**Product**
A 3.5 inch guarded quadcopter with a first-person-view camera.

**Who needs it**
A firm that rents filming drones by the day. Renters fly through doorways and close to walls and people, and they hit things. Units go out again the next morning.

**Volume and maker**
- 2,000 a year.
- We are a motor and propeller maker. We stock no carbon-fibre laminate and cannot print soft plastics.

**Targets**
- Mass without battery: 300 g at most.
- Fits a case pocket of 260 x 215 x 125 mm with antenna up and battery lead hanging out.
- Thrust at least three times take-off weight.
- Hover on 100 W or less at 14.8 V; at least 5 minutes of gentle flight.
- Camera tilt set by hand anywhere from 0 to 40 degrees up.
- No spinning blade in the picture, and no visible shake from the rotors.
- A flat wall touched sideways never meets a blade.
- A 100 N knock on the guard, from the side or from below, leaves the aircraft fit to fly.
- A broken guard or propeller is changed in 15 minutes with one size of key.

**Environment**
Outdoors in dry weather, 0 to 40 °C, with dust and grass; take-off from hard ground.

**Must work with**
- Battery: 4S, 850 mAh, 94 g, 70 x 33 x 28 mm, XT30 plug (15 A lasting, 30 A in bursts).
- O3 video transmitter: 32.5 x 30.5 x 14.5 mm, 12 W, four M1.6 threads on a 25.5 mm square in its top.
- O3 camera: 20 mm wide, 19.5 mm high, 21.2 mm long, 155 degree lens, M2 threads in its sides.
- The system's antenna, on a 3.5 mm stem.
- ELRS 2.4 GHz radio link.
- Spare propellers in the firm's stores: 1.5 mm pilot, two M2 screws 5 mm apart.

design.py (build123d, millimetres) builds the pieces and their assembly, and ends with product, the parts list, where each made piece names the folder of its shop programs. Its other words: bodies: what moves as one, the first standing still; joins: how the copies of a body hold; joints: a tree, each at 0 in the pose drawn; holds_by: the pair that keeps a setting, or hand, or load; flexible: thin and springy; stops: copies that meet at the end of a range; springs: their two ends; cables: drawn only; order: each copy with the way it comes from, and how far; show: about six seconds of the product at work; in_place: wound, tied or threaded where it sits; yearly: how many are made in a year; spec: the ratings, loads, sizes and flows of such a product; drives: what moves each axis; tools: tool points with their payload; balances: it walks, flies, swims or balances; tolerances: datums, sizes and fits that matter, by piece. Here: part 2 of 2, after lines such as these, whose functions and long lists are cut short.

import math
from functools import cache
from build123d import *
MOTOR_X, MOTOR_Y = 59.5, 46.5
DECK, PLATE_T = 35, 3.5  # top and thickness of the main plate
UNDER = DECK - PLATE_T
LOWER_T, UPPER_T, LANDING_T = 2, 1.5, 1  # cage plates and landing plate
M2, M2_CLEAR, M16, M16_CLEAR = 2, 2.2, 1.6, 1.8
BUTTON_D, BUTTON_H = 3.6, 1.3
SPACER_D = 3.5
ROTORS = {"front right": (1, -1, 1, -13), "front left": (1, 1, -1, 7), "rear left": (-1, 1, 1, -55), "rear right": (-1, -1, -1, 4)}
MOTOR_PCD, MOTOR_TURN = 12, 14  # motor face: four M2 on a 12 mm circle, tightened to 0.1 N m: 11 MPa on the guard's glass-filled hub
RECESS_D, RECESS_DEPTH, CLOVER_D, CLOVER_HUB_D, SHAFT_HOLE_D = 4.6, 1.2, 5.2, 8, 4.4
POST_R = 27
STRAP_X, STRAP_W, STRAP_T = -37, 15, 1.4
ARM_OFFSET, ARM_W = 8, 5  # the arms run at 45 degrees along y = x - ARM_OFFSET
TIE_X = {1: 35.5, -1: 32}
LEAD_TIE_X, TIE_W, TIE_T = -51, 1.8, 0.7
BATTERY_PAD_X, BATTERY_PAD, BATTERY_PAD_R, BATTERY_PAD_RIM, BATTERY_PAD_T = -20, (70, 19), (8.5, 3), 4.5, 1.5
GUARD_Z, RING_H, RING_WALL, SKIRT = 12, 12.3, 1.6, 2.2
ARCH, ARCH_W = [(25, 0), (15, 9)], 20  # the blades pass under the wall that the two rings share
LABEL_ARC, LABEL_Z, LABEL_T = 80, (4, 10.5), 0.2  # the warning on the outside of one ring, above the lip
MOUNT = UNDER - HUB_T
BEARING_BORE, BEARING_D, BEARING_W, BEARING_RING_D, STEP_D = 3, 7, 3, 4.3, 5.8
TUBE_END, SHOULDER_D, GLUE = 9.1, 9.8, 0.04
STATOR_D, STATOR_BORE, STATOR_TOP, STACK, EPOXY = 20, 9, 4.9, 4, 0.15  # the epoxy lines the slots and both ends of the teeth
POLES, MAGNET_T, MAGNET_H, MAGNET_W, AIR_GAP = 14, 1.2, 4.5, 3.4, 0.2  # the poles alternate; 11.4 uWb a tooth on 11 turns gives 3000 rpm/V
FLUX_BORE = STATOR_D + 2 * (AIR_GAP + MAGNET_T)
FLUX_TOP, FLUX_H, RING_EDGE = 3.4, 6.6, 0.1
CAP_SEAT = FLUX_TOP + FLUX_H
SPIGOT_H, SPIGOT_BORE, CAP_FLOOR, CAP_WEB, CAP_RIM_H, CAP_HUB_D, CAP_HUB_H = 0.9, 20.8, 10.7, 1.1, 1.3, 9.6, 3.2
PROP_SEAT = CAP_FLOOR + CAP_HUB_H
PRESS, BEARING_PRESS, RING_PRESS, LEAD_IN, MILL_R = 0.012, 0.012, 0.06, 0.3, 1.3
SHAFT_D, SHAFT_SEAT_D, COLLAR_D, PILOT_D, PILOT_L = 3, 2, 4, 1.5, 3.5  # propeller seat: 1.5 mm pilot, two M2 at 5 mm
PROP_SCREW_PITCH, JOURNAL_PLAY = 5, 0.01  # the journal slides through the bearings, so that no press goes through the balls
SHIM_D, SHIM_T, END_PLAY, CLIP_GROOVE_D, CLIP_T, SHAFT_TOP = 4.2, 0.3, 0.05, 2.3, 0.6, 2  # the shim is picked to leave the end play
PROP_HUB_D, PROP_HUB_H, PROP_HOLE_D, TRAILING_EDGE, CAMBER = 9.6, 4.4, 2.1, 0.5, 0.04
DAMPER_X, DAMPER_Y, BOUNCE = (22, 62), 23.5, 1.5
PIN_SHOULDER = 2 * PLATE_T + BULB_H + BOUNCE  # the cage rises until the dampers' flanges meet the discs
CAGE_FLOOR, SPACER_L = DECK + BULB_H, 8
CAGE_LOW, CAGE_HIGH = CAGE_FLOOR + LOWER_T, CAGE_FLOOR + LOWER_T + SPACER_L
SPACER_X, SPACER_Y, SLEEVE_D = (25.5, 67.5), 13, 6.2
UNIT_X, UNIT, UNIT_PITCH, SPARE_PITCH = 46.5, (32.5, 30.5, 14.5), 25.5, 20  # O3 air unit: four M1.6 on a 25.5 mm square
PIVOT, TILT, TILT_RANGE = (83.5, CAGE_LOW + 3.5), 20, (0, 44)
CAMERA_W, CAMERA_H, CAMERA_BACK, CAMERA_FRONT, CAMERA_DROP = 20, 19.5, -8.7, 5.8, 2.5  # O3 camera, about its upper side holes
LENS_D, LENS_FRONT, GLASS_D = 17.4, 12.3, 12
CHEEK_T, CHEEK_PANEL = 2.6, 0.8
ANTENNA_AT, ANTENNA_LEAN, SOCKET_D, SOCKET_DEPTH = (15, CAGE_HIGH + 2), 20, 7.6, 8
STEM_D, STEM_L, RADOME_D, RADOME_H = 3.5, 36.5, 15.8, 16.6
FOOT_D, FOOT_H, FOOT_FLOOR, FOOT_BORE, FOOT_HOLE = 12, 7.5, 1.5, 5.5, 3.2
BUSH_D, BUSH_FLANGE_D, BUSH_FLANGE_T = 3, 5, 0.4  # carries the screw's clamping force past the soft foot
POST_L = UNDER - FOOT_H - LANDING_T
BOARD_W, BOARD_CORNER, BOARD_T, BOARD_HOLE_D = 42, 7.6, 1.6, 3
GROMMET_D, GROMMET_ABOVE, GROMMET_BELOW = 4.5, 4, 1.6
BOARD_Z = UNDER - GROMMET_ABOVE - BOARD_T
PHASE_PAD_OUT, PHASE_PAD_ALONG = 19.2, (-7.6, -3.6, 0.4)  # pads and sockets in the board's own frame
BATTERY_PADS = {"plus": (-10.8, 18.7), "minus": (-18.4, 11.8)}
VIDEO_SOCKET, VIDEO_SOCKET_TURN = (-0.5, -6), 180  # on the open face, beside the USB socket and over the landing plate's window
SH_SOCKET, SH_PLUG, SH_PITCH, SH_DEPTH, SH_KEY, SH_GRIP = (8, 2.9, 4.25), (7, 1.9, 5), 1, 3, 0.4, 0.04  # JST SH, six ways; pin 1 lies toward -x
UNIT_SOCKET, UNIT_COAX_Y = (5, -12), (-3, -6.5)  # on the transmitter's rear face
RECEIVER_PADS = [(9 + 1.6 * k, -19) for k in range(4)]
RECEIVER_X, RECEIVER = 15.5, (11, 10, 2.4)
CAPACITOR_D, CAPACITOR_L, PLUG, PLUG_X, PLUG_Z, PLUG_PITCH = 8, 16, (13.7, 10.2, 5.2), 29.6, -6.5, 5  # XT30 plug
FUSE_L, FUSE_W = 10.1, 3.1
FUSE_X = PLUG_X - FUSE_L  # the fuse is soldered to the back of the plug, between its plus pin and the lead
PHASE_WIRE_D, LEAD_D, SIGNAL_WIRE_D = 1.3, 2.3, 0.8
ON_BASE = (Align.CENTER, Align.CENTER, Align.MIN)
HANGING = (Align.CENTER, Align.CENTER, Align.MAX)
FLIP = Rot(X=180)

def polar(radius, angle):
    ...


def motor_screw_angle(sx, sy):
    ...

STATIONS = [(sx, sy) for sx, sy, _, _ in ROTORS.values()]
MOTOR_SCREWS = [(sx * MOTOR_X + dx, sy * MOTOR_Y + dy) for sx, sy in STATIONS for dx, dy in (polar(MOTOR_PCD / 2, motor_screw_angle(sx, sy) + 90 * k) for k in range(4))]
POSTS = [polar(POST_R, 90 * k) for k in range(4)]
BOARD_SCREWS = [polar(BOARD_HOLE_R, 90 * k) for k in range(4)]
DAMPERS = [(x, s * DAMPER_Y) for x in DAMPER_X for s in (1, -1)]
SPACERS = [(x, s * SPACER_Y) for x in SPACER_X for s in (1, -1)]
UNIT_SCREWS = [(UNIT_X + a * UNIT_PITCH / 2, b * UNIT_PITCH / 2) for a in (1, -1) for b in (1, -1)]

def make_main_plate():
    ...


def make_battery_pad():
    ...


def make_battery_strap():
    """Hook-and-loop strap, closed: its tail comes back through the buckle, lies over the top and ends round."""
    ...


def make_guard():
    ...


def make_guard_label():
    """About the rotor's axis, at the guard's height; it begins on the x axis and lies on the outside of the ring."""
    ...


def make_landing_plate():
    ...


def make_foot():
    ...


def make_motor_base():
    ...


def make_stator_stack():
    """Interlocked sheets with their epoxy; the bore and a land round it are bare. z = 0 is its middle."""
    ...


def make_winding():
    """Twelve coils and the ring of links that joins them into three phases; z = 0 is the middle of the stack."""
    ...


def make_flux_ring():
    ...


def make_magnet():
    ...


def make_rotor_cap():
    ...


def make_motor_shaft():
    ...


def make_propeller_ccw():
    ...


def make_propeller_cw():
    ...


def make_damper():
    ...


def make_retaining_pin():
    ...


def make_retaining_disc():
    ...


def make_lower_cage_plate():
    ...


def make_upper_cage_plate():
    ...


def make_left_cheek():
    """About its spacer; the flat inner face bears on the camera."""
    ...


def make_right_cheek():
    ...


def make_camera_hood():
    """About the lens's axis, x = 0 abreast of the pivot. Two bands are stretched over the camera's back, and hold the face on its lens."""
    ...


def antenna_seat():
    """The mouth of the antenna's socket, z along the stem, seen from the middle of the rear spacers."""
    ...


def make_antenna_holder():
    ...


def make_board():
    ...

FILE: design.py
# ---------------------------------------------------------------- Bought parts
def make_ring(outside, bore, height):
    with BuildPart() as ring:
        Cylinder(outside / 2, height, align=ON_BASE)
        Hole(bore / 2)
    return ring.part


def make_standoff(length):
    with BuildPart() as standoff:
        Cylinder(SPACER_D / 2, length, align=ON_BASE)
        chamfer(standoff.edges().filter_by(GeomType.CIRCLE), 0.15)
        Hole(M2 / 2)
    return standoff.part


def make_button_screw(length):
    with BuildPart() as screw:
        with BuildSketch(Plane.XZ):
            with BuildLine():
                Polyline((1, BUTTON_H), (0, BUTTON_H), (0, -length), (M2 / 2 - 0.2, -length), (M2 / 2, 0.2 - length), (M2 / 2, 0), (BUTTON_D / 2, 0), (BUTTON_D / 2, 0.3))
                RadiusArc((BUTTON_D / 2, 0.3), (1, BUTTON_H), -1.6)
            make_face()
        revolve(axis=Axis.Z)
        with BuildSketch(Plane.XY.offset(BUTTON_H)):
            RegularPolygon(0.65, 6, major_radius=False)
        extrude(amount=-0.9, mode=Mode.SUBTRACT)
    return screw.part


def make_cap_screw(d, length, head_d, key):
    with BuildPart() as screw:
        Cylinder(head_d / 2, d, align=ON_BASE)
        chamfer(screw.edges().sort_by(Axis.Z)[-1], 0.07 * d)
        Cylinder(d / 2, length, align=HANGING)
        chamfer(screw.edges().sort_by(Axis.Z)[0], 0.12 * d)
        with BuildSketch(Plane.XY.offset(d)):
            RegularPolygon(key / 2, 6, major_radius=False)
        extrude(amount=-0.55 * d, mode=Mode.SUBTRACT)
    return screw.part


def make_lock_nut():
    with BuildPart() as nut:
        with BuildSketch():
            RegularPolygon(2, 6, major_radius=False)
        extrude(amount=1.6)
        Cylinder(1.8, 2.2, align=ON_BASE)
        Hole(M2 / 2)
    return nut.part


def make_clip():
    with BuildPart() as clip:
        with BuildSketch():
            Circle(3)
            Circle(CLIP_GROOVE_D / 2, mode=Mode.SUBTRACT)
            Polygon((0, -0.97), (1.2, -0.97), (3, -1.7), (3, 1.7), (1.2, 0.97), (0, 0.97), align=None, mode=Mode.SUBTRACT)
        extrude(amount=CLIP_T)
    return clip.part


def make_foot_bush():
    with BuildPart() as bush:
        Cylinder(BUSH_D / 2, FOOT_FLOOR, align=ON_BASE)
        Cylinder(BUSH_FLANGE_D / 2, BUSH_FLANGE_T, align=HANGING)
        Hole(M2_CLEAR / 2)
    return bush.part


def make_grommet():
    with BuildPart() as grommet:
        Cylinder(GROMMET_D / 2, GROMMET_BELOW, align=HANGING)
        Cylinder(BOARD_HOLE_D / 2, BOARD_T, align=ON_BASE)
        with Locations((0, 0, BOARD_T)):
            Cylinder(GROMMET_D / 2, GROMMET_ABOVE, align=ON_BASE)
        Hole(M2 / 2 + 0.05)
    return grommet.part


def make_cable_tie():
    """Round an arm along x and the three wires under it; z = 0 is the arm's underside."""
    with BuildPart() as tie:
        with BuildSketch(Plane.YZ):
            with Locations((0, (PLATE_T - PHASE_WIRE_D - 0.2) / 2)):
                RectangleRounded(ARM_W + 2 * TIE_T, PLATE_T + PHASE_WIRE_D + 0.2 + 2 * TIE_T, 0.8)
                Rectangle(ARM_W, PLATE_T + PHASE_WIRE_D + 0.2, mode=Mode.SUBTRACT)
        extrude(amount=TIE_W / 2, both=True)
        with Locations((0, 1.2, -PHASE_WIRE_D - 0.3)):
            Box(3, 3.2, 2.6, align=HANGING)
    return tie.part


def make_lead_tie():
    """Round the wall between the rear rings and the two battery leads on it; z = 0 is the wall's top."""
    low, high, half = ARCH[1][1] - RING_H, LEAD_D + 0.2, LEAD_D + 0.2
    with BuildPart() as tie:
        with BuildSketch(Plane.YZ):
            loop = Polygon((-1.7, low), (1.7, low), (half, LEAD_D / 2), (half, high), (-half, high), (-half, LEAD_D / 2), align=None)
            offset(amount=TIE_T)
            add(loop, mode=Mode.SUBTRACT)
        extrude(amount=TIE_W / 2, both=True)
        with Locations((0, 0, high + 0.1)):
            Box(3, 3.2, 2.6, align=ON_BASE)
    return tie.part


def plug_body(grip=0):
    """The keyed housing of a six-way plug; z = 0 is the mouth of its socket."""
    with BuildPart() as body:
        with BuildSketch(Plane.XY.offset(-SH_DEPTH)) as section:
            Rectangle(SH_PLUG[0] + grip, SH_PLUG[1] + grip)
            chamfer(section.vertices().group_by(Axis.Y)[0], SH_KEY)
        extrude(amount=SH_PLUG[2])
    return body.part


def make_harness_plug():
    with BuildPart() as plug:
        add(plug_body(SH_GRIP))
        with Locations((0, 0, SH_PLUG[2] - SH_DEPTH)):
            Box(*SH_SOCKET[:2], 0.8, align=HANGING)
        with GridLocations(SH_PITCH, 1, 6, 1):
            Hole(SIGNAL_WIRE_D / 2)
    return plug.part


def make_video_socket():
    with BuildPart() as socket:
        Box(*SH_SOCKET, align=HANGING)
        add(plug_body(), mode=Mode.SUBTRACT)
        with GridLocations(SH_PITCH, 1, 6, 1):
            Hole(SIGNAL_WIRE_D / 2)
    return socket.part


def unit_socket():
    """The mouth of the harness's socket, seen from the top of the transmitter."""
    return Plane((-UNIT[0] / 2, *UNIT_SOCKET), x_dir=(0, -1, 0), z_dir=(-1, 0, 0)).location


def make_air_unit():
    length, width, height = UNIT
    with BuildPart() as unit:
        with BuildSketch():
            RectangleRounded(length, width, 2.5)
        extrude(amount=-height)
        chamfer(unit.edges().filter_by(Plane.XY), 0.6)
        with BuildSketch(Plane.XZ.offset(width / 2)):  # cooling grooves
            with Locations((0, -4.5)), GridLocations(2.2, 1, 9, 1):
                SlotOverall(5.5, 0.9, rotation=-50)
        extrude(amount=-0.5, mode=Mode.SUBTRACT)
        with BuildSketch(Plane.XZ.offset(-width / 2)):  # USB-C socket and card slot, open to the left between the cage's plates
            with Locations((-2, -3.8)):
                SlotOverall(8.4, 2.6)
            with Locations((-2, -6.8)):
                Rectangle(11.4, 1.1)
        extrude(amount=4, mode=Mode.SUBTRACT)
        with Locations(unit_socket()):
            add(plug_body(), mode=Mode.SUBTRACT)
        with GridLocations(UNIT_PITCH, UNIT_PITCH, 2, 2):
            Hole(M16 / 2, 4)
    return unit.part


def make_camera():
    with BuildPart() as camera:
        with BuildSketch(Plane.YZ.offset(CAMERA_BACK)):
            RectangleRounded(CAMERA_W, CAMERA_H, 1.5)
        extrude(amount=CAMERA_FRONT - CAMERA_BACK)
        with BuildSketch():
            r, glass = LENS_D / 2, GLASS_D / 2
            Polygon((CAMERA_FRONT, 0), (CAMERA_FRONT, r), (LENS_FRONT - 0.5, r), (LENS_FRONT, r - 0.5), (LENS_FRONT, r - 1.3), (LENS_FRONT - 0.6, r - 1.5),
                    (LENS_FRONT - 0.6, glass + 0.6), (LENS_FRONT - 0.2, glass + 0.4), (LENS_FRONT - 0.2, glass), (LENS_FRONT - 2, glass), (LENS_FRONT - 2, 0), align=None)
        revolve(axis=Axis.X)
        for side in (1, -1):
            with Locations(Plane.XZ.offset(side * CAMERA_W / 2)), Locations((0, CAMERA_DROP), (0, -CAMERA_DROP)):
                Cylinder(M2 / 2, 7, mode=Mode.SUBTRACT)
    return camera.part


def make_camera_lens():
    with BuildPart() as lens:
        with BuildSketch():
            with BuildLine():
                Polyline((LENS_FRONT - 1.2, GLASS_D / 2), (LENS_FRONT - 2, GLASS_D / 2), (LENS_FRONT - 2, 0), (LENS_FRONT + 0.2, 0))
                TangentArc((LENS_FRONT + 0.2, 0), (LENS_FRONT - 1.2, GLASS_D / 2), tangent=(0, 1))
            make_face()
        revolve(axis=Axis.X)
    return lens.part


def make_antenna():
    top = STEM_L + RADOME_H
    with BuildPart() as antenna:
        with BuildSketch(Plane.XZ) as section:
            Polygon((0, -SOCKET_DEPTH), (STEM_D / 2 - LEAD_IN, -SOCKET_DEPTH), (STEM_D / 2, LEAD_IN - SOCKET_DEPTH), (STEM_D / 2, STEM_L - 4.5), (2.7, STEM_L - 4), (3.1, STEM_L - 1), (4.5, STEM_L),
                    (RADOME_D / 2, STEM_L), (RADOME_D / 2 - 0.3, top), (0, top), align=None)
            fillet(section.vertices().sort_by(Axis.X)[-2:], 0.9)
        revolve(axis=Axis.Z)
        for side in (1, -1):
            with BuildSketch(Plane.YZ.offset(side * (RADOME_D / 2 - 0.7))), Locations((0, top)):
                SlotOverall(11, 2.2, rotation=90)
            extrude(amount=side, mode=Mode.SUBTRACT)
    return antenna.part


def make_receiver():
    with BuildPart() as receiver:
        Box(*RECEIVER, align=ON_BASE)
        with Locations((RECEIVER[0] / 4, 0, RECEIVER[2])):
            Box(2, 4, 4, align=ON_BASE)  # ceramic antenna
    return receiver.part


def make_battery_plug():
    length, width, height = PLUG
    with BuildPart() as plug:
        with BuildSketch(Plane.YZ) as section:
            Rectangle(width, height)
            chamfer(section.vertices().group_by(Axis.X)[0], 1.2)
        extrude(amount=length)
        with BuildSketch(Plane.YZ.offset(length)):
            offset(section.sketch_local, -0.6, kind=Kind.INTERSECTION)
            with GridLocations(PLUG_PITCH, 1, 2, 1):
                Circle(1, mode=Mode.SUBTRACT)
        extrude(amount=-6, mode=Mode.SUBTRACT)
    return plug.part


def make_capacitor():
    with BuildPart() as capacitor:
        Cylinder(CAPACITOR_D / 2, CAPACITOR_L, rotation=(0, 90, 0), align=ON_BASE)
        fillet(capacitor.edges().filter_by(GeomType.CIRCLE), 0.6)
        with Locations((CAPACITOR_L - 2.2, 0, 0)):
            Torus(CAPACITOR_D / 2 + 0.3, 0.7, rotation=(0, 90, 0), mode=Mode.SUBTRACT)
    return capacitor.part


def make_fuse():
    with BuildPart() as fuse:
        Box(FUSE_L, FUSE_W, FUSE_W, align=(Align.MIN, Align.CENTER, Align.CENTER))
        chamfer(fuse.edges().filter_by(Axis.X), 0.3)
    return fuse.part


def make_plug_sleeve():
    """Clear tube, shrunk over the lead, the capacitor, the fuse and the back of the plug."""
    r, low = CAPACITOR_D / 2, -CAPACITOR_D / 2 - LEAD_D - 0.5
    belly = (CAPACITOR_D, low, r, r - 0.01)
    grip = (PLUG[1], PLUG_Z - PLUG[2] / 2, PLUG_Z + PLUG[2] / 2, 0.05)
    rows = [(-5, 6.4, low, -2.6, 1.8), (-0.5, *belly), (CAPACITOR_L - 5, *belly), (CAPACITOR_L + 0.5, CAPACITOR_D + 0.6, low - 1.2, r, 2.8),
            (FUSE_X - 0.2, PLUG[1], grip[1], 0.5, 0.05), (PLUG_X + 3.5, *grip), (PLUG_X + 6, *grip)]
    with BuildPart() as sleeve:
        for wall, mode in ((0.3, Mode.ADD), (0, Mode.SUBTRACT)):
            for x, width, z0, z1, corner in rows:
                with BuildSketch(Plane.YZ.offset(x)), Locations((0, (z0 + z1) / 2)):
                    RectangleRounded(width + 2 * wall, z1 - z0 + 2 * wall, corner + wall)
            loft(ruled=True, mode=mode)
    return sleeve.part


# ---------------------------------------------------------------- Places
MOTORS = [Location((sx * MOTOR_X, sy * MOTOR_Y, MOUNT), motor_screw_angle(sx, sy)) for sx, sy in STATIONS]
BELLS = [Location((sx * MOTOR_X, sy * MOTOR_Y, MOUNT), heading) for sx, sy, _, heading in ROTORS.values()]
HANDS = [hand for _, _, hand, _ in ROTORS.values()]
TIES = [Location((sx * TIE_X[sx], sy * (TIE_X[sx] - ARM_OFFSET), UNDER), math.degrees(math.atan2(sy, sx))) for sx, sy in STATIONS]
BOARD = Pos(Z=BOARD_Z + BOARD_T) * FLIP * Rot(Z=45)  # its USB socket faces the floor
CAMERA = Pos(PIVOT[0], 0, PIVOT[1]) * Rot(Y=-TILT) * Pos(Z=-CAMERA_DROP)
HOLDER = Pos(SPACER_X[0], 0, CAGE_LOW)
HARNESS_ENDS = [BOARD * Pos(*VIDEO_SOCKET, BOARD_T + SH_SOCKET[2]) * Rot(Z=VIDEO_SOCKET_TURN), Pos(UNIT_X, 0, CAGE_HIGH) * unit_socket()]
PIGTAIL = Pos(-88, 4.7, UNDER + 0.7) * Rot(Z=170) * Rot(Y=4)

if __name__ == "__main__":
    guard, label, foot, post, spacer, tie = make_guard(), make_guard_label(), make_foot(), make_standoff(POST_L), make_standoff(SPACER_L), make_cable_tie()
    base, stack, winding, flux_ring, magnet = make_motor_base(), make_stator_stack(), make_winding(), make_flux_ring(), make_magnet()
    cap, shaft, shim, clip, ccw, cw = make_rotor_cap(), make_motor_shaft(), make_ring(SHIM_D, BEARING_BORE + 0.05, SHIM_T), make_clip(), make_propeller_ccw(), make_propeller_cw()
    outer_ring, inner_ring = make_ring(BEARING_D, BEARING_RING_D + 0.2, BEARING_W), make_ring(BEARING_RING_D, BEARING_BORE, BEARING_W)
    damper, pin, disc, grommet, nut, bush = make_damper(), make_retaining_pin(), make_retaining_disc(), make_grommet(), make_lock_nut(), make_foot_bush()
    m2x5, m2x7, m2x8, m2x12 = map(make_button_screw, (5, 7, 8, 12))
    unit_screw, plug = make_cap_screw(M16, 5, 3, 1.5), make_harness_plug()
    sunk = DECK - RECESS_DEPTH
    assembly = Compound(children=[
        Pos(Z=UNDER) * make_main_plate(),  # Main plate-1
        *[Location((sx * MOTOR_X, 0, GUARD_Z), 90 - 90 * sx) * guard for sx in (1, -1)],  # Guard
        *[Location((sx * MOTOR_X, 0, GUARD_Z), 90 - 90 * sx) * Location((0, MOTOR_Y, 0), 90 - LABEL_ARC / 2) * label for sx in (1, -1)],  # Guard label
        Pos(BATTERY_PAD_X, 0, DECK) * make_battery_pad(),  # Battery pad-1
        Pos(STRAP_X, 0, UNDER) * make_battery_strap(),  # Battery strap-1
        Pos(Z=FOOT_H) * make_landing_plate(),  # Landing plate-1
        *[Pos(x, y, UNDER - POST_L) * post for x, y in POSTS],  # Landing post
        *[Pos(x, y, 0) * foot for x, y in POSTS],  # Foot
        *[Pos(x, y, FOOT_H - FOOT_FLOOR) * bush for x, y in POSTS],  # Foot bush
        *[Pos(x, y, sunk) * m2x8 for x, y in POSTS],  # Post screw
        *[Pos(x, y, FOOT_H - FOOT_FLOOR - BUSH_FLANGE_T) * FLIP * m2x8 for x, y in POSTS],  # Foot screw
        *[motor * base for motor in MOTORS],  # Motor base
        *[Pos(x, y, sunk) * m2x8 for x, y in MOTOR_SCREWS],  # Motor screw
        *[motor * Pos(Z=-STATOR_TOP - STACK / 2) * stack for motor in MOTORS],  # Stator stack
        *[motor * Pos(Z=-STATOR_TOP - STACK / 2) * winding for motor in MOTORS],  # Stator winding
        *[motor * Pos(Z=-z) * outer_ring for motor in MOTORS for z in (BEARING_W, TUBE_END)],  # Bearing outer ring
        *[motor * Pos(Z=-z) * inner_ring for motor in MOTORS for z in (BEARING_W, TUBE_END)],  # Bearing inner ring
        *[bell * cap for bell in BELLS],  # Rotor cap
        *[bell * shaft for bell in BELLS],  # Motor shaft
        *[bell * Pos(Z=-CAP_SEAT) * flux_ring for bell in BELLS],  # Rotor flux ring
        *[bell * Location((0, 0, SPIGOT_H - CAP_SEAT), 360 * k / POLES) * magnet for bell in BELLS for k in range(POLES)],  # Rotor magnet
        *[bell * shim for bell in BELLS],  # Shaft washer
        *[bell * Pos(Z=SHIM_T + END_PLAY) * clip for bell in BELLS],  # Shaft clip
        *[bell * Pos(Z=-PROP_SEAT) * ccw for bell, hand in zip(BELLS, HANDS) if hand > 0],  # Propeller CCW
        *[bell * Pos(Z=-PROP_SEAT) * cw for bell, hand in zip(BELLS, HANDS) if hand < 0],  # Propeller CW
        *[bell * Pos(s * PROP_SCREW_PITCH / 2, 0, -PROP_SEAT - PROP_HUB_H) * FLIP * m2x7 for bell in BELLS for s in (1, -1)],  # Propeller screw
        *[place * tie for place in TIES],  # Cable tie
        Pos(LEAD_TIE_X, 0, GUARD_Z + RING_H) * make_lead_tie(),  # Lead tie-1
        BOARD * make_board(),  # Flight controller board-1
        HARNESS_ENDS[0] * make_video_socket(),  # Video socket-1
        *[end * plug for end in HARNESS_ENDS],  # Harness plug
        *[Pos(x, y, BOARD_Z) * grommet for x, y in BOARD_SCREWS],  # Board grommet
        *[Pos(x, y, sunk) * m2x12 for x, y in BOARD_SCREWS],  # Board screw
        *[Pos(x, y, BOARD_Z - GROMMET_BELOW) * FLIP * nut for x, y in BOARD_SCREWS],  # Board nut
        Pos(RECEIVER_X, 0, FOOT_H + LANDING_T) * make_receiver(),  # Receiver-1
        PIGTAIL * Pos(PLUG_X, 0, PLUG_Z) * make_battery_plug(),  # Battery plug-1
        PIGTAIL * Pos(FUSE_X, PLUG_PITCH / 2, PLUG_Z) * make_fuse(),  # Fuse-1
        PIGTAIL * make_capacitor(),  # Capacitor-1
        PIGTAIL * make_plug_sleeve(),  # Plug sleeve-1
        *[Pos(x, y, UNDER) * damper for x, y in DAMPERS],  # Damper
        *[Pos(x, y, UNDER) * pin for x, y in DAMPERS],  # Retaining pin
        *[Pos(x, y, UNDER + PIN_SHOULDER) * disc for x, y in DAMPERS],  # Retaining disc
        Pos(Z=CAGE_FLOOR) * make_lower_cage_plate(),  # Lower cage plate-1
        Pos(Z=CAGE_HIGH) * make_upper_cage_plate(),  # Upper cage plate-1
        *[Pos(x, y, CAGE_LOW) * spacer for x, y in SPACERS],  # Cage spacer
        *[Pos(x, y, CAGE_FLOOR) * FLIP * m2x5 for x, y in SPACERS],  # Lower cage screw
        *[Pos(x, y, CAGE_HIGH + UPPER_T) * m2x5 for x, y in SPACERS],  # Upper cage screw
        Pos(UNIT_X, 0, CAGE_HIGH) * make_air_unit(),  # Video transmitter-1
        *[Pos(x, y, CAGE_HIGH + UPPER_T) * unit_screw for x, y in UNIT_SCREWS],  # Transmitter screw
        HOLDER * make_antenna_holder(),  # Antenna holder-1
        HOLDER * antenna_seat() * Rot(Z=-45) * make_antenna(),  # Antenna-1
        Pos(SPACER_X[1], SPACER_Y, CAGE_LOW) * make_left_cheek(),  # Left cheek-1
        Pos(SPACER_X[1], -SPACER_Y, CAGE_LOW) * make_right_cheek(),  # Right cheek-1
        CAMERA * make_camera(),  # Camera-1
        CAMERA * make_camera_lens(),  # Camera lens-1
        CAMERA * make_camera_hood(),  # Camera hood-1
        *[Pos(PIVOT[0], s * (CAMERA_W / 2 + CHEEK_T), PIVOT[1]) * Rot(X=-90 * s) * m2x5 for s in (1, -1)],  # Tilt screw
    ])


# ---------------------------------------------------------------- Product
CAGE = "cage"


def copies(piece, count, group=0):
    """The names of count copies; group picks a later run of as many."""
    return [f"{piece}-{group * count + k + 1}" for k in range(count)]


def point(place, *local):
    return [round(v, 2) for v in (place * Pos(*local)).position]


def cable(d, finish, points, bodies="frame"):
    """A cable through points, each with the direction from the point before to the point after."""
    points = [Vector(*p) for p in points]
    bodies = [bodies] * len(points) if isinstance(bodies, str) else bodies
    ways = [(points[min(k + 1, len(points) - 1)] - points[max(k - 1, 0)]).normalized() for k in range(len(points))]
    return {"d": d, "finish": finish, "through": [[body, [round(v, 2) for v in p], [round(v, 3) for v in way]] for body, p, way in zip(bodies, points, ways)]}


def phase_wires(k):
    """From the winding, out through a window of the base, along the arm and through its tie to the pads on the board's open face."""
    sx, sy = STATIONS[k]
    inward = math.degrees(math.atan2(-sy, -sx))
    outlet = Location(MOTORS[k].position, inward + sx * sy * (MOTOR_TURN - 4))
    pads = BOARD * Rot(Z=135 - inward)
    under = -PHASE_WIRE_D / 2 - 0.1
    wires = []
    for lane, along in zip((1, 0, -1), PHASE_PAD_ALONG):
        side = lane * (PHASE_WIRE_D + 0.1)
        wires.append(cable(PHASE_WIRE_D, "black rubber", [
            point(outlet, 7.4, -side, -STATOR_TOP + 1.1), point(outlet, 9.8, -side, -1.7), point(outlet, 15.5, -side, 0.3), point(TIES[k], 3, side, under),
            point(TIES[k], -3, side, under), point(pads, PHASE_PAD_OUT + 9, along + (sx * sy > 0) * 3, BOARD_T - 0.5),
            point(pads, PHASE_PAD_OUT + 3, along, BOARD_T - under), point(pads, PHASE_PAD_OUT, along, BOARD_T + PHASE_WIRE_D / 2)]))
    return wires

def battery_lead(pole, side, finish):
    y, z, tied = side * (LEAD_D / 2 + 0.05), -(CAPACITOR_D + LEAD_D) / 2 - 0.1, GUARD_Z + RING_H + LEAD_D / 2 + 0.1
    return cable(LEAD_D, finish, [point(BOARD, *BATTERY_PADS[pole], -LEAD_D / 2), (-POST_R, side * 4.2, 28.7), (-40, y, 26.8), (LEAD_TIE_X + 3, y, tied), (LEAD_TIE_X - 3, y, tied), (-63, 0.5 + y, 27.3), (-73, 2 + y, 28.9),
                                  point(PIGTAIL, -3, -y, z), point(PIGTAIL, 11, -y, z), point(PIGTAIL, FUSE_X if pole == "plus" else PLUG_X, -side * PLUG_PITCH / 2, PLUG_Z)])


def capacitor_leg(side):
    return cable(0.6, "tin", [point(PIGTAIL, CAPACITOR_L, side * 1.75, -1), point(PIGTAIL, CAPACITOR_L + 1.6, side * 2, -2.6), point(PIGTAIL, FUSE_X if side > 0 else PLUG_X, side * PLUG_PITCH / 2, PLUG_Z + 1.5)])


def video_harness():
    """Six twisted wires: from the board's open face round its edge, up through the right window, and in a slack loop behind the antenna to the transmitter."""
    board, unit = [[point(end, 0, 0, SH_PLUG[2] - SH_DEPTH + out) for out in (0, 2)] for end in HARNESS_ENDS]
    spine = [Vector(*p) for p in (*board, (7, 0.5, 15.5), (8.5, -8, 17.5), (10, -18, 20), (11.2, -22.3, 26), (11.8, -21, 32), (13, -17.5, 38), (14, -11, 43.5),
                                  (13.3, -2, 45), (12, 6.5, 43.5), (13, 12, 40), (18, 11.5, 39), (22.5, 6.5, 41.5), *unit[::-1])]
    wires = []
    for k, colour in enumerate(("red", "black", "white", "light grey", "brown", "yellow")):
        points = []
        for n in range(1, len(spine) - 1):
            way = spine[n + 1] - spine[n - 1]
            points.append(point(Plane(spine[n], x_dir=way.cross(Vector(0, 0, 1)), z_dir=way).location, *polar(SIGNAL_WIRE_D + 0.05, 60 * k + 50 * n), 0))
        first, last = [[point(end, (k - 2.5) * SH_PITCH, 0, z) for z in (-depth, 0, SH_PLUG[2] - SH_DEPTH + 0.3)] for end, depth in zip(HARNESS_ENDS, (SH_SOCKET[2], SH_DEPTH))]
        wires.append(cable(SIGNAL_WIRE_D, f"{colour} rubber", [*first, *points, *last[::-1]], ["frame"] * 12 + [CAGE] * 8))
    return wires


def receiver_wires():
    """With a bight, so that the landing plate can be laid aside."""
    top = FOOT_H + LANDING_T + RECEIVER[2]
    wires = []
    for k, (pad, colour) in enumerate(zip(RECEIVER_PADS, ("red", "black", "white", "yellow"))):
        x, lane = RECEIVER_X - 4.5 + 1.2 * k, 1.1 * k
        bight = [(x, 3, top), (x - 2, 7, top + 1.5), (7 + lane, 12, top + 2 + lane), (10 + lane, 15, top + 3 + lane), (15 + lane, 12 - lane, top + 5 + lane / 2)]
        wires.append(cable(SIGNAL_WIRE_D, f"{colour} rubber", [*bight, point(BOARD, *pad, BOARD_T + 4), point(BOARD, *pad, BOARD_T)]))
    return wires


def antenna_lead(side, y):
    """With a bight under the cage, so that the transmitter can be lifted."""
    stem, back, z = HOLDER * antenna_seat(), UNIT_X - UNIT[0] / 2, CAGE_HIGH + UNIT_SOCKET[1]
    foot = point(stem, 0, side * 0.6, -SOCKET_DEPTH)
    return cable(1.1, "grey rubber", [foot, (*foot[:2], foot[2] - 3.5), (19.5, side - 1.5, z - 2), (23.5, y + 1, z - 3.5), (27, y, z - 0.8), (back, y, z)], CAGE)


CAMERA_LEAD = cable(1.1, "black rubber", [  # one spare turn lies between the cheeks
    (UNIT_X + UNIT[0] / 2, 2, CAGE_LOW + 1.2), (66.5, 1, CAGE_LOW + 1.2), (70, -3, CAGE_LOW + 1.4), (67.3, -8, CAGE_LOW + 2.2), (63.8, -3.5, CAGE_LOW + 3.2), (63.8, 3.5, CAGE_LOW + 4.2),
    (66.5, 7.5, CAGE_LOW + 4.4), (69.3, 4.5, CAGE_LOW + 3), point(CAMERA, CAMERA_BACK - 2.6, 0.8, 3), point(CAMERA, CAMERA_BACK, 0, 3)], [CAGE] * 8 + ["camera"] * 2)
UP, DOWN = [0, 0, 1], [0, 0, -1]
PROPELLERS = [f"Propeller {'CCW' if hand > 0 else 'CW'}-{HANDS[:k + 1].count(hand)}" for k, hand in enumerate(HANDS)]
CAGE_PARTS = [*[f"{piece}-1" for piece in ("Lower cage plate", "Upper cage plate", "Video transmitter", "Antenna holder", "Antenna", "Left cheek", "Right cheek")], "Harness plug-2",
              *[name for piece in ("Cage spacer", "Lower cage screw", "Upper cage screw", "Transmitter screw") for name in copies(piece, 4)]]
CAMERA_PARTS = ["Camera-1", "Camera lens-1", "Camera hood-1", *copies("Tilt screw", 2)]


def put(names, way, travel):
    return {"put": [names] if isinstance(names, str) else names, "from": way, "travel": travel}


def rotor_parts(k):
    return [*[f"{piece}-{k + 1}" for piece in ("Rotor cap", "Motor shaft", "Rotor flux ring", "Shaft washer", "Shaft clip")], *copies("Rotor magnet", POLES, k),
            *copies("Bearing inner ring", 2, k), PROPELLERS[k], *copies("Propeller screw", 2, k)]


def motor_joins(k):
    base, stack, cap, ring, shaft = [f"{piece}-{k + 1}" for piece in ("Motor base", "Stator stack", "Rotor cap", "Rotor flux ring", "Motor shaft")]
    return [[stack, base, "glue"], [f"Stator winding-{k + 1}", stack, "tie"], *[[race, base, "press"] for race in copies("Bearing outer ring", 2, k)],
            [ring, cap, "press"], [shaft, cap, "press"], *[[magnet, ring, "glue"] for magnet in copies("Rotor magnet", POLES, k)], [f"Shaft clip-{k + 1}", shaft, "snap"]]


def motor_steps(k):
    n, (upper, lower) = k + 1, zip(copies("Bearing outer ring", 2, k), copies("Bearing inner ring", 2, k))
    return [{"group": f"motor {n}", "steps": [
        {"put": [f"Motor base-{n}"]}, put(list(upper), UP, 6), put(list(lower), DOWN, 6),
        {"group": f"stator {n}", "steps": [{"put": [f"Stator stack-{n}"]}, {"put": [f"Stator winding-{n}"], "in_place": "wound"}]}, put(f"@stator {n}", DOWN, 10),
        {"group": f"rotor {n}", "steps": [{"put": [f"Rotor cap-{n}"]}, put(f"Motor shaft-{n}", UP, 12), put(f"Rotor flux ring-{n}", UP, 16), put(copies("Rotor magnet", POLES, k), UP, 16)]}, put(f"@rotor {n}", DOWN, 20),
        put(f"Shaft washer-{n}", UP, 4), put(f"Shaft clip-{n}", [*polar(1, BELLS[k].orientation.Z + 180), 0], 16)]}]


def made(folder, material, finish):
    return {"folder": folder, "material": material, "finish": finish}


def bought(name, material, finish, grams, *threads):
    return {"bought": name, "material": material, "finish": finish, "grams": grams, **({"threads": list(threads)} if threads else {})}


def thread(male, d, start, end):
    return {"male": male, "d": d, "pitch": {M2: 0.4, M16: 0.35}[d], "from": list(start), "to": list(end)}


def patch_screw(head, d, length):
    """The patch locks it against the rotors' vibration."""
    grams = round(({"button": 0.009, "cap": 0.018}[head] * d + 0.005 * length) * d**2, 2)
    return bought(f"{head} head socket screw M{d}x{length}, 10.9, with nylon patch", "steel", "blackened steel", grams, thread(True, d, (0, 0, 0), (0, 0, -length)))


def standoff(length):
    # Tapped from both ends; the thread is drawn right through
    return bought(f"round aluminium standoff M2x{length:g}", "aluminium 6061-T6", ANODISED, round(0.018 * length, 2), thread(False, M2, (0, 0, 0), (0, 0, length)))


CHARCOAL, BLACK = "#26282b anodised", "#1d1f21 plastic"
FROSTED, ORANGE = "#e3e9ed plastic", "#f4661b plastic"  # both are translucent
ANODISED = "#1c1d1f anodised"
PLATE_STOCK = "aluminium 7075-T6"
SOFT = "TPU"

product = {
    "name": "3.5 inch guarded FPV camera quadcopter drone",
    "yearly": 2000,
    "pieces": {
        "Main plate": made("main_plate", PLATE_STOCK, CHARCOAL),
        "Lower cage plate": made("lower_cage_plate", PLATE_STOCK, CHARCOAL),
        "Upper cage plate": made("upper_cage_plate", PLATE_STOCK, CHARCOAL),
        "Landing plate": made("landing_plate", PLATE_STOCK, CHARCOAL),
        "Guard": made("guard", "PA6-GF30", BLACK),
        "Battery pad": made("battery_pad", "rubber EPDM", "black rubber"),
        "Foot": made("foot", SOFT, BLACK),
        "Motor base": made("motor_base", "aluminium 7075-T6", ANODISED),
        "Rotor cap": made("rotor_cap", "aluminium 7075-T6", "aluminium"),
        "Rotor flux ring": made("rotor_flux_ring", "free-cutting steel 11SMnPb30", "nickel"),
        "Motor shaft": made("motor_shaft", "stainless steel 420", "stainless steel"),
        "Propeller CCW": made("propeller_ccw", "PA6", ORANGE),
        "Propeller CW": made("propeller_cw", "PA6", ORANGE),
        "Damper": made("damper", "silicone", "black rubber"),
        "Retaining pin": made("retaining_pin", "PC", FROSTED),
        "Retaining disc": made("retaining_disc", "PC", FROSTED),
        "Left cheek": made("left_cheek", SOFT, BLACK),
        "Right cheek": made("right_cheek", SOFT, BLACK),
        "Camera hood": made("camera_hood", SOFT, BLACK),
        "Antenna holder": made("antenna_holder", SOFT, BLACK),
        "Flight controller board": made("flight_controller_board", "FR4", "black plastic"),
        "Stator stack": bought("stator core 2004, 12 slots, 20 x 4, bore 9, interlocked 0.2 mm silicon steel, epoxy coated 0.15 mm, 500 V tested", "electrical steel", "#2f5a3c paint", 4.3),
        "Stator winding": bought("enamelled copper wire 0.38 mm class H, 11 turns a tooth, three-phase delta winding of the brushless motor 2004, 3000 rpm/V, 14.8 V 15 A", "copper", "copper", 2.2),
        "Rotor magnet": bought("arc magnet N42SH 3.4 x 4.5 x 1.2", "neodymium", "nickel", 0.14),
        "Bearing outer ring": {"bought": "BEARING 683"},
        "Bearing inner ring": {"bought": "BEARING 683"},
        "Shaft washer": bought("brass shim washer 3 x 4.2 x 0.3", "brass", "brass", 0.02),
        "Shaft clip": {"bought": "DIN6799 2.3"},
        "Transmitter screw": patch_screw("cap", M16, 5),
        "Board nut": {"bought": "ISO10511 M2"},
        **{name: patch_screw("button", M2, 8) for name in ("Motor screw", "Post screw", "Foot screw")},
        "Propeller screw": patch_screw("button", M2, 7),
        **{name: patch_screw("button", M2, 5) for name in ("Lower cage screw", "Upper cage screw", "Tilt screw")},
        "Board screw": patch_screw("button", M2, 12),
        "Landing post": standoff(POST_L),
        "Cage spacer": standoff(SPACER_L),
        "Foot bush": bought("flanged spacer bush M2, 3 x 1.5, flange 5", "stainless steel 304", "stainless steel", 0.09),
        "Board grommet": bought("silicone grommet M2 for a 3 mm hole", "silicone", "black rubber", 0.08),
        "Battery strap": bought("hook-and-loop battery strap 15 x 200 with buckle", "fabric", "#1a1a1c fabric", 3),
        "Guard label": bought("printed self-adhesive polycarbonate label 67 x 6.5 x 0.2, cut in an arc: KEEP FINGERS CLEAR OF THE RINGS WHILE A PACK IS PLUGGED IN", "PC", "#f2c21b plastic", 0.1),
        **{name: bought("cable tie 1.8 x 60", "PA6", BLACK, 0.06) for name in ("Cable tie", "Lead tie")},
        "Video transmitter": bought("O3 air unit video transmitter 7.4 to 26.4 V 12 W", "aluminium", "#34373a paint", 28,
                                    *[thread(False, M16, (x - UNIT_X, y, 0), (x - UNIT_X, y, -4)) for x, y in UNIT_SCREWS]),
        "Camera": bought("O3 camera module, 1/1.7 inch, 155 degrees", "ABS", "#232527 plastic", 7.8,
                         *[thread(False, M2, (0, s * CAMERA_W / 2, z), (0, s * (CAMERA_W / 2 - 3.5), z)) for s in (1, -1) for z in (CAMERA_DROP, -CAMERA_DROP)]),
        "Camera lens": bought("O3 camera module, 1/1.7 inch, 155 degrees", "glass", "#0d1a14 plastic", 0.5),
        "Antenna": bought("O3 dual-band antenna with two coaxial leads", "ABS", "#2b2f32 plastic", 3),
        "Video socket": bought("JST SH socket BM06B-SRSS-TB, six ways, top entry", "PA6", "#e8e2d0 plastic", 0.12),
        "Harness plug": bought("JST SH plug SHR-06V-S-B, six ways, keyed", "PBT", "#e8e2d0 plastic", 0.06),
        "Receiver": bought("ELRS 2.4 GHz radio receiver 5 V with ceramic antenna", "FR4", BLACK, 0.6),
        "Battery plug": bought("XT30 battery plug, male, 15 A lasting, 30 A in bursts", "PA6", "#2b2d30 plastic", 1.1),
        "Fuse": bought("ceramic fuse 10.1 x 3.1 x 3.1 with solder caps, 40 A, 60 V DC", "glass", "#e8e2d0 plastic", 0.3),
        "Capacitor": bought("electrolytic capacitor 470 uF 35 V, low ESR, 8 x 16", "aluminium", "#3b4046 plastic", 1.3),
        "Plug sleeve": {**bought("clear polyolefin heat-shrink tube 12 mm, 125 C", "HDPE", "clear", 0.4), "flexible": True},
    },
    "bodies": {"frame": ["Main plate-1"], "cage": CAGE_PARTS, "camera": CAMERA_PARTS, **{f"{name} rotor": rotor_parts(k) for k, name in enumerate(ROTORS)}},
    "joins": [
        *[join for k in range(4) for join in motor_joins(k)],
        ["Battery pad-1", "Main plate-1", "glue"], ["Battery strap-1", "Main plate-1", "tie"], *[[tie, "Main plate-1", "tie"] for tie in copies("Cable tie", 4)], ["Lead tie-1", "Guard-2", "tie"],
        ["Receiver-1", "Landing plate-1", "glue"],  # by foam tape, which also insulates it
        ["Plug sleeve-1", "Battery plug-1", "crimp"], ["Plug sleeve-1", "Capacitor-1", "crimp"],  # shrunk on by heat
        ["Fuse-1", "Battery plug-1", "solder"], *[[f"Guard label-{n}", f"Guard-{n}", "glue"] for n in (1, 2)],
        *[[grommet, "Flight controller board-1", "snap"] for grommet in copies("Board grommet", 4)],
        *[[damper, "Main plate-1", "snap"] for damper in copies("Damper", 4)],
        *[[f"Retaining pin-{n}", f"{piece}-{n}", "snap"] for n in range(1, 5) for piece in ("Damper", "Retaining disc")],
        ["Camera hood-1", "Camera-1", "snap"],
        ["Video socket-1", "Flight controller board-1", "solder"], ["Harness plug-1", "Video socket-1", "press"], ["Harness plug-2", "Video transmitter-1", "press"],
        ["Antenna-1", "Antenna holder-1", "press"],
        *[[sleeve, f"Cage spacer-{n}", "press"] for n, sleeve in enumerate(("Antenna holder-1", "Antenna holder-1", "Left cheek-1", "Right cheek-1"), 1)],
    ],
    "joints": [
        *[{"name": f"{name} rotor", "type": "hinge", "on": "frame", "moves": f"{name} rotor", "at": [sx * MOTOR_X, sy * MOTOR_Y, MOUNT - TUBE_END / 2], "axis": [0, 0, hand]} for name, (sx, sy, hand, _) in ROTORS.items()],
        # The cage floats every way on its dampers, whose upper ends meet the discs above and the pins' beads below; only its rise and fall is a joint
        {"name": "suspension", "type": "slide", "on": "frame", "moves": CAGE, "at": [sum(DAMPER_X) / 2, 0, CAGE_FLOOR], "axis": UP, "range": [-BOUNCE, BOUNCE]},
        {"name": "camera tilt", "type": "hinge", "on": CAGE, "moves": "camera", "at": [PIVOT[0], 0, PIVOT[1]], "axis": [0, -1, 0], "range": [a - TILT for a in TILT_RANGE], "holds_by": ["Tilt screw-1", "Left cheek-1"]},
    ],
    "stops": [{"joint": "camera tilt", "at": a - TILT, "between": ["Camera-1", "Lower cage plate-1"]} for a in TILT_RANGE],
    "springs": [{"copy": f"Damper-{k + 1}", "from": ["frame", [x, y, DECK]], "to": [CAGE, [x, y, CAGE_FLOOR]]} for k, (x, y) in enumerate(DAMPERS)],
    # 3.2 mN m an ampere: 7.5 A lasting, 15 A at peak in the winding. It hovers near 17,000 rpm; the controller caps a rotor at 33,000 rpm, where it takes 9 A and lifts about 3.4 N
    "drives": [{"joint": f"{name} rotor", "by": [f"Stator winding-{k + 1}", f"Rotor flux ring-{k + 1}"], "rated": 0.024, "peak": 0.048, "speed": 33000 * 6} for k, name in enumerate(ROTORS)],
    "tools": [{"on": "Battery pad-1", "at": [BATTERY_PAD_X, 0, DECK + BATTERY_PAD_T], "payload_kg": 0.094}],  # the 4S 850 mAh pack, which is sold apart
    "balances": True,  # it flies
    # Rails: VBAT 14.8 V (16.8 V full) from the pack through the XT30 plug and the 18 AWG silicone lead, 6 A in hover. The flight processor reads the shunt and cuts back the throttle
    # to hold the pack's current to the plug's ratings: 30 A for 5 s (all four rotors at their cap take 28 A), then 15 A. The windings' peak flows only at part duty, as a rotor speeds up.
    # 10 V 30 mA for the gate drivers from a regulator of their own; 5 V 0.6 A from the step-down converter or from USB, each through its own diode; 3.3 V 0.2 A from its regulator.
    # Motors: three 24 AWG wires each, from a bridge of the board that gives 25 A in bursts and needs the rotors' inflow to cool it; they commutate by back EMF and brake electrically.
    # Transmitter: VBAT, serial line and SBUS control signal by the six-wire harness; camera and antenna hang on it by coaxial leads. Receiver: 5 V and a serial line by four wires.
    # The harness runs pin to pin: 1 red VBAT, 2 black ground, 3 white and 4 grey serial out and in, 5 brown signal ground, 6 yellow SBUS.
    # SBUS is inverted on the board, and shares the receiver's serial port: the pilot sets one link or the other.
    # Gyroscope, current shunt, voltage divider and surge diode are on the board. Disarming or a lost link stops the motors; the plug is the only isolator. A 40 A fuse at the plug protects the plus lead and the capacitor.
    # The plugs of the coaxial leads lie inside the transmitter's case and are not drawn
    "cables": [
        *[wire for k in range(4) for wire in phase_wires(k)],
        battery_lead("plus", -1, "#e8452a rubber"), battery_lead("minus", 1, "black rubber"), capacitor_leg(1), capacitor_leg(-1),
        *video_harness(), *receiver_wires(), *map(antenna_lead, (1, -1), UNIT_COAX_Y), CAMERA_LEAD,
    ],
    "order": [
        {"put": ["Main plate-1"]}, put("Battery pad-1", UP, 5), put(copies("Damper", 4), UP, 10),
        {"group": "board", "steps": [{"put": ["Flight controller board-1"]}, put("Video socket-1", DOWN, 5), put(copies("Board grommet", 4), UP, 8)]}, put("@board", DOWN, 30),
        put(copies("Board screw", 4), UP, 14), put(copies("Board nut", 4), DOWN, 6), put(copies("Landing post", 4), DOWN, 25), put(copies("Post screw", 4), UP, 10),
        # The cage is built and cabled on the bench, where the transmitter's sockets lie open from below
        {"group": "cage", "steps": [
            {"put": ["Lower cage plate-1"]}, put(copies("Cage spacer", 4), UP, 12), put(copies("Lower cage screw", 4), DOWN, 8),
            put("Antenna holder-1", UP, 12), put(["Left cheek-1", "Right cheek-1"], UP, 12), put("Antenna-1", point(Rot(Y=-ANTENNA_LEAN), 0, 0, 1), 14),
            {"group": "lid", "steps": [{"put": ["Upper cage plate-1"]}, put("Video transmitter-1", DOWN, 16), put(copies("Transmitter screw", 4), UP, 7), put("Harness plug-2", [-1, 0, 0], 6)]},
            put("@lid", UP, 18), put(copies("Upper cage screw", 4), UP, 7),
            {"group": "camera", "steps": [{"put": ["Camera-1", "Camera lens-1"]}, put("Camera hood-1", point(Rot(Y=-TILT), 1, 0, 0), 26)]}, put("@camera", point(Rot(Y=-TILT), 1, 0, 0), 30),
            put("Tilt screw-1", [0, 1, 0], 7), put("Tilt screw-2", [0, -1, 0], 7)]},
        # The dampers are buttoned in while their bores are empty; then each disc is held over its damper, and the pin is pushed up through both
        put("@cage", UP, 25), *[put(disc, [0, math.copysign(1, y), 0], 15) for disc, (_, y) in zip(copies("Retaining disc", 4), DAMPERS)], put(copies("Retaining pin", 4), DOWN, 30),
        put(copies("Guard", 2), DOWN, 25), put("Guard label-1", [0, 1, 0], 10), put("Guard label-2", [0, -1, 0], 10),
        *[step for k in range(4) for step in (*motor_steps(k), put(f"@motor {k + 1}", DOWN, 30), put(copies("Motor screw", 4, k), UP, 10))],
        {"put": copies("Cable tie", 4), "in_place": "tied"}, put("Harness plug-1", DOWN, 6),
        {"group": "battery lead", "steps": [{"put": ["Battery plug-1"]}, put("Fuse-1", UP, 10), put("Capacitor-1", UP, 10), put("Plug sleeve-1", point(Location((0, 0, 0), PIGTAIL.orientation), -1, 0, 0), 40)]}, put("@battery lead", UP, 20),
        {"put": ["Lead tie-1"], "in_place": "tied"},
        {"group": "landing plate", "steps": [{"put": ["Landing plate-1"]}, put("Receiver-1", UP, 10)]}, put("@landing plate", DOWN, 20), put(copies("Foot", 4), DOWN, 8),
        put(copies("Foot bush", 4), DOWN, 8), put(copies("Foot screw", 4), DOWN, 14),
        put(PROPELLERS, DOWN, 14), put(copies("Propeller screw", 8), DOWN, 10), {"put": ["Battery strap-1"], "in_place": "threaded"},
    ],
    "show": [
        {"move": {"camera tilt": TILT_RANGE[0] - TILT}, "seconds": 0.7}, {"move": {"camera tilt": TILT_RANGE[1] - TILT}, "seconds": 0.9}, {"move": {"camera tilt": 0}, "seconds": 0.5},
        {"move": {"suspension": -BOUNCE}, "seconds": 0.2}, {"move": {"suspension": BOUNCE}, "seconds": 0.3}, {"move": {"suspension": 0}, "seconds": 0.2},
        {"move": {f"{name} rotor": 360 for name in ROTORS}, "seconds": 1.2}, {"move": {f"{name} rotor": 3240 for name in ROTORS}, "seconds": 3, "steady": True},
    ],
    "tolerances": {
        "Motor base": {"features": [{"at": [(BEARING_D - BEARING_PRESS) / 2, 0, -z], "size": "JS5"} for z in (BEARING_W / 2, TUBE_END - BEARING_W / 2)]},
        "Motor shaft": {"features": [{"at": [(SHAFT_D - JOURNAL_PLAY) / 2, 0, -TUBE_END / 2], "size": "js5"}, {"at": [(SHAFT_SEAT_D + PRESS) / 2, 0, -CAP_FLOOR - 1], "size": "js5"},
                                     {"at": [PILOT_D / 2, 0, -PROP_SEAT - PILOT_L / 2], "size": "h6"}]},
        "Rotor cap": {"features": [{"at": [0, SHAFT_SEAT_D / 2, -CAP_FLOOR - 1], "size": "JS5"}, {"at": [(FLUX_BORE + RING_PRESS) / 2, 0, SPIGOT_H / 2 - CAP_SEAT], "size": "js6"}]},
        "Rotor flux ring": {"features": [{"at": [FLUX_BORE / 2, 0, FLUX_H / 2], "size": "JS6"}]},
    },
    "spec": {"size": [221, 193, None], "grams": 236, "volts": 14.8, "watts": 100, "use": "outdoor"},
}
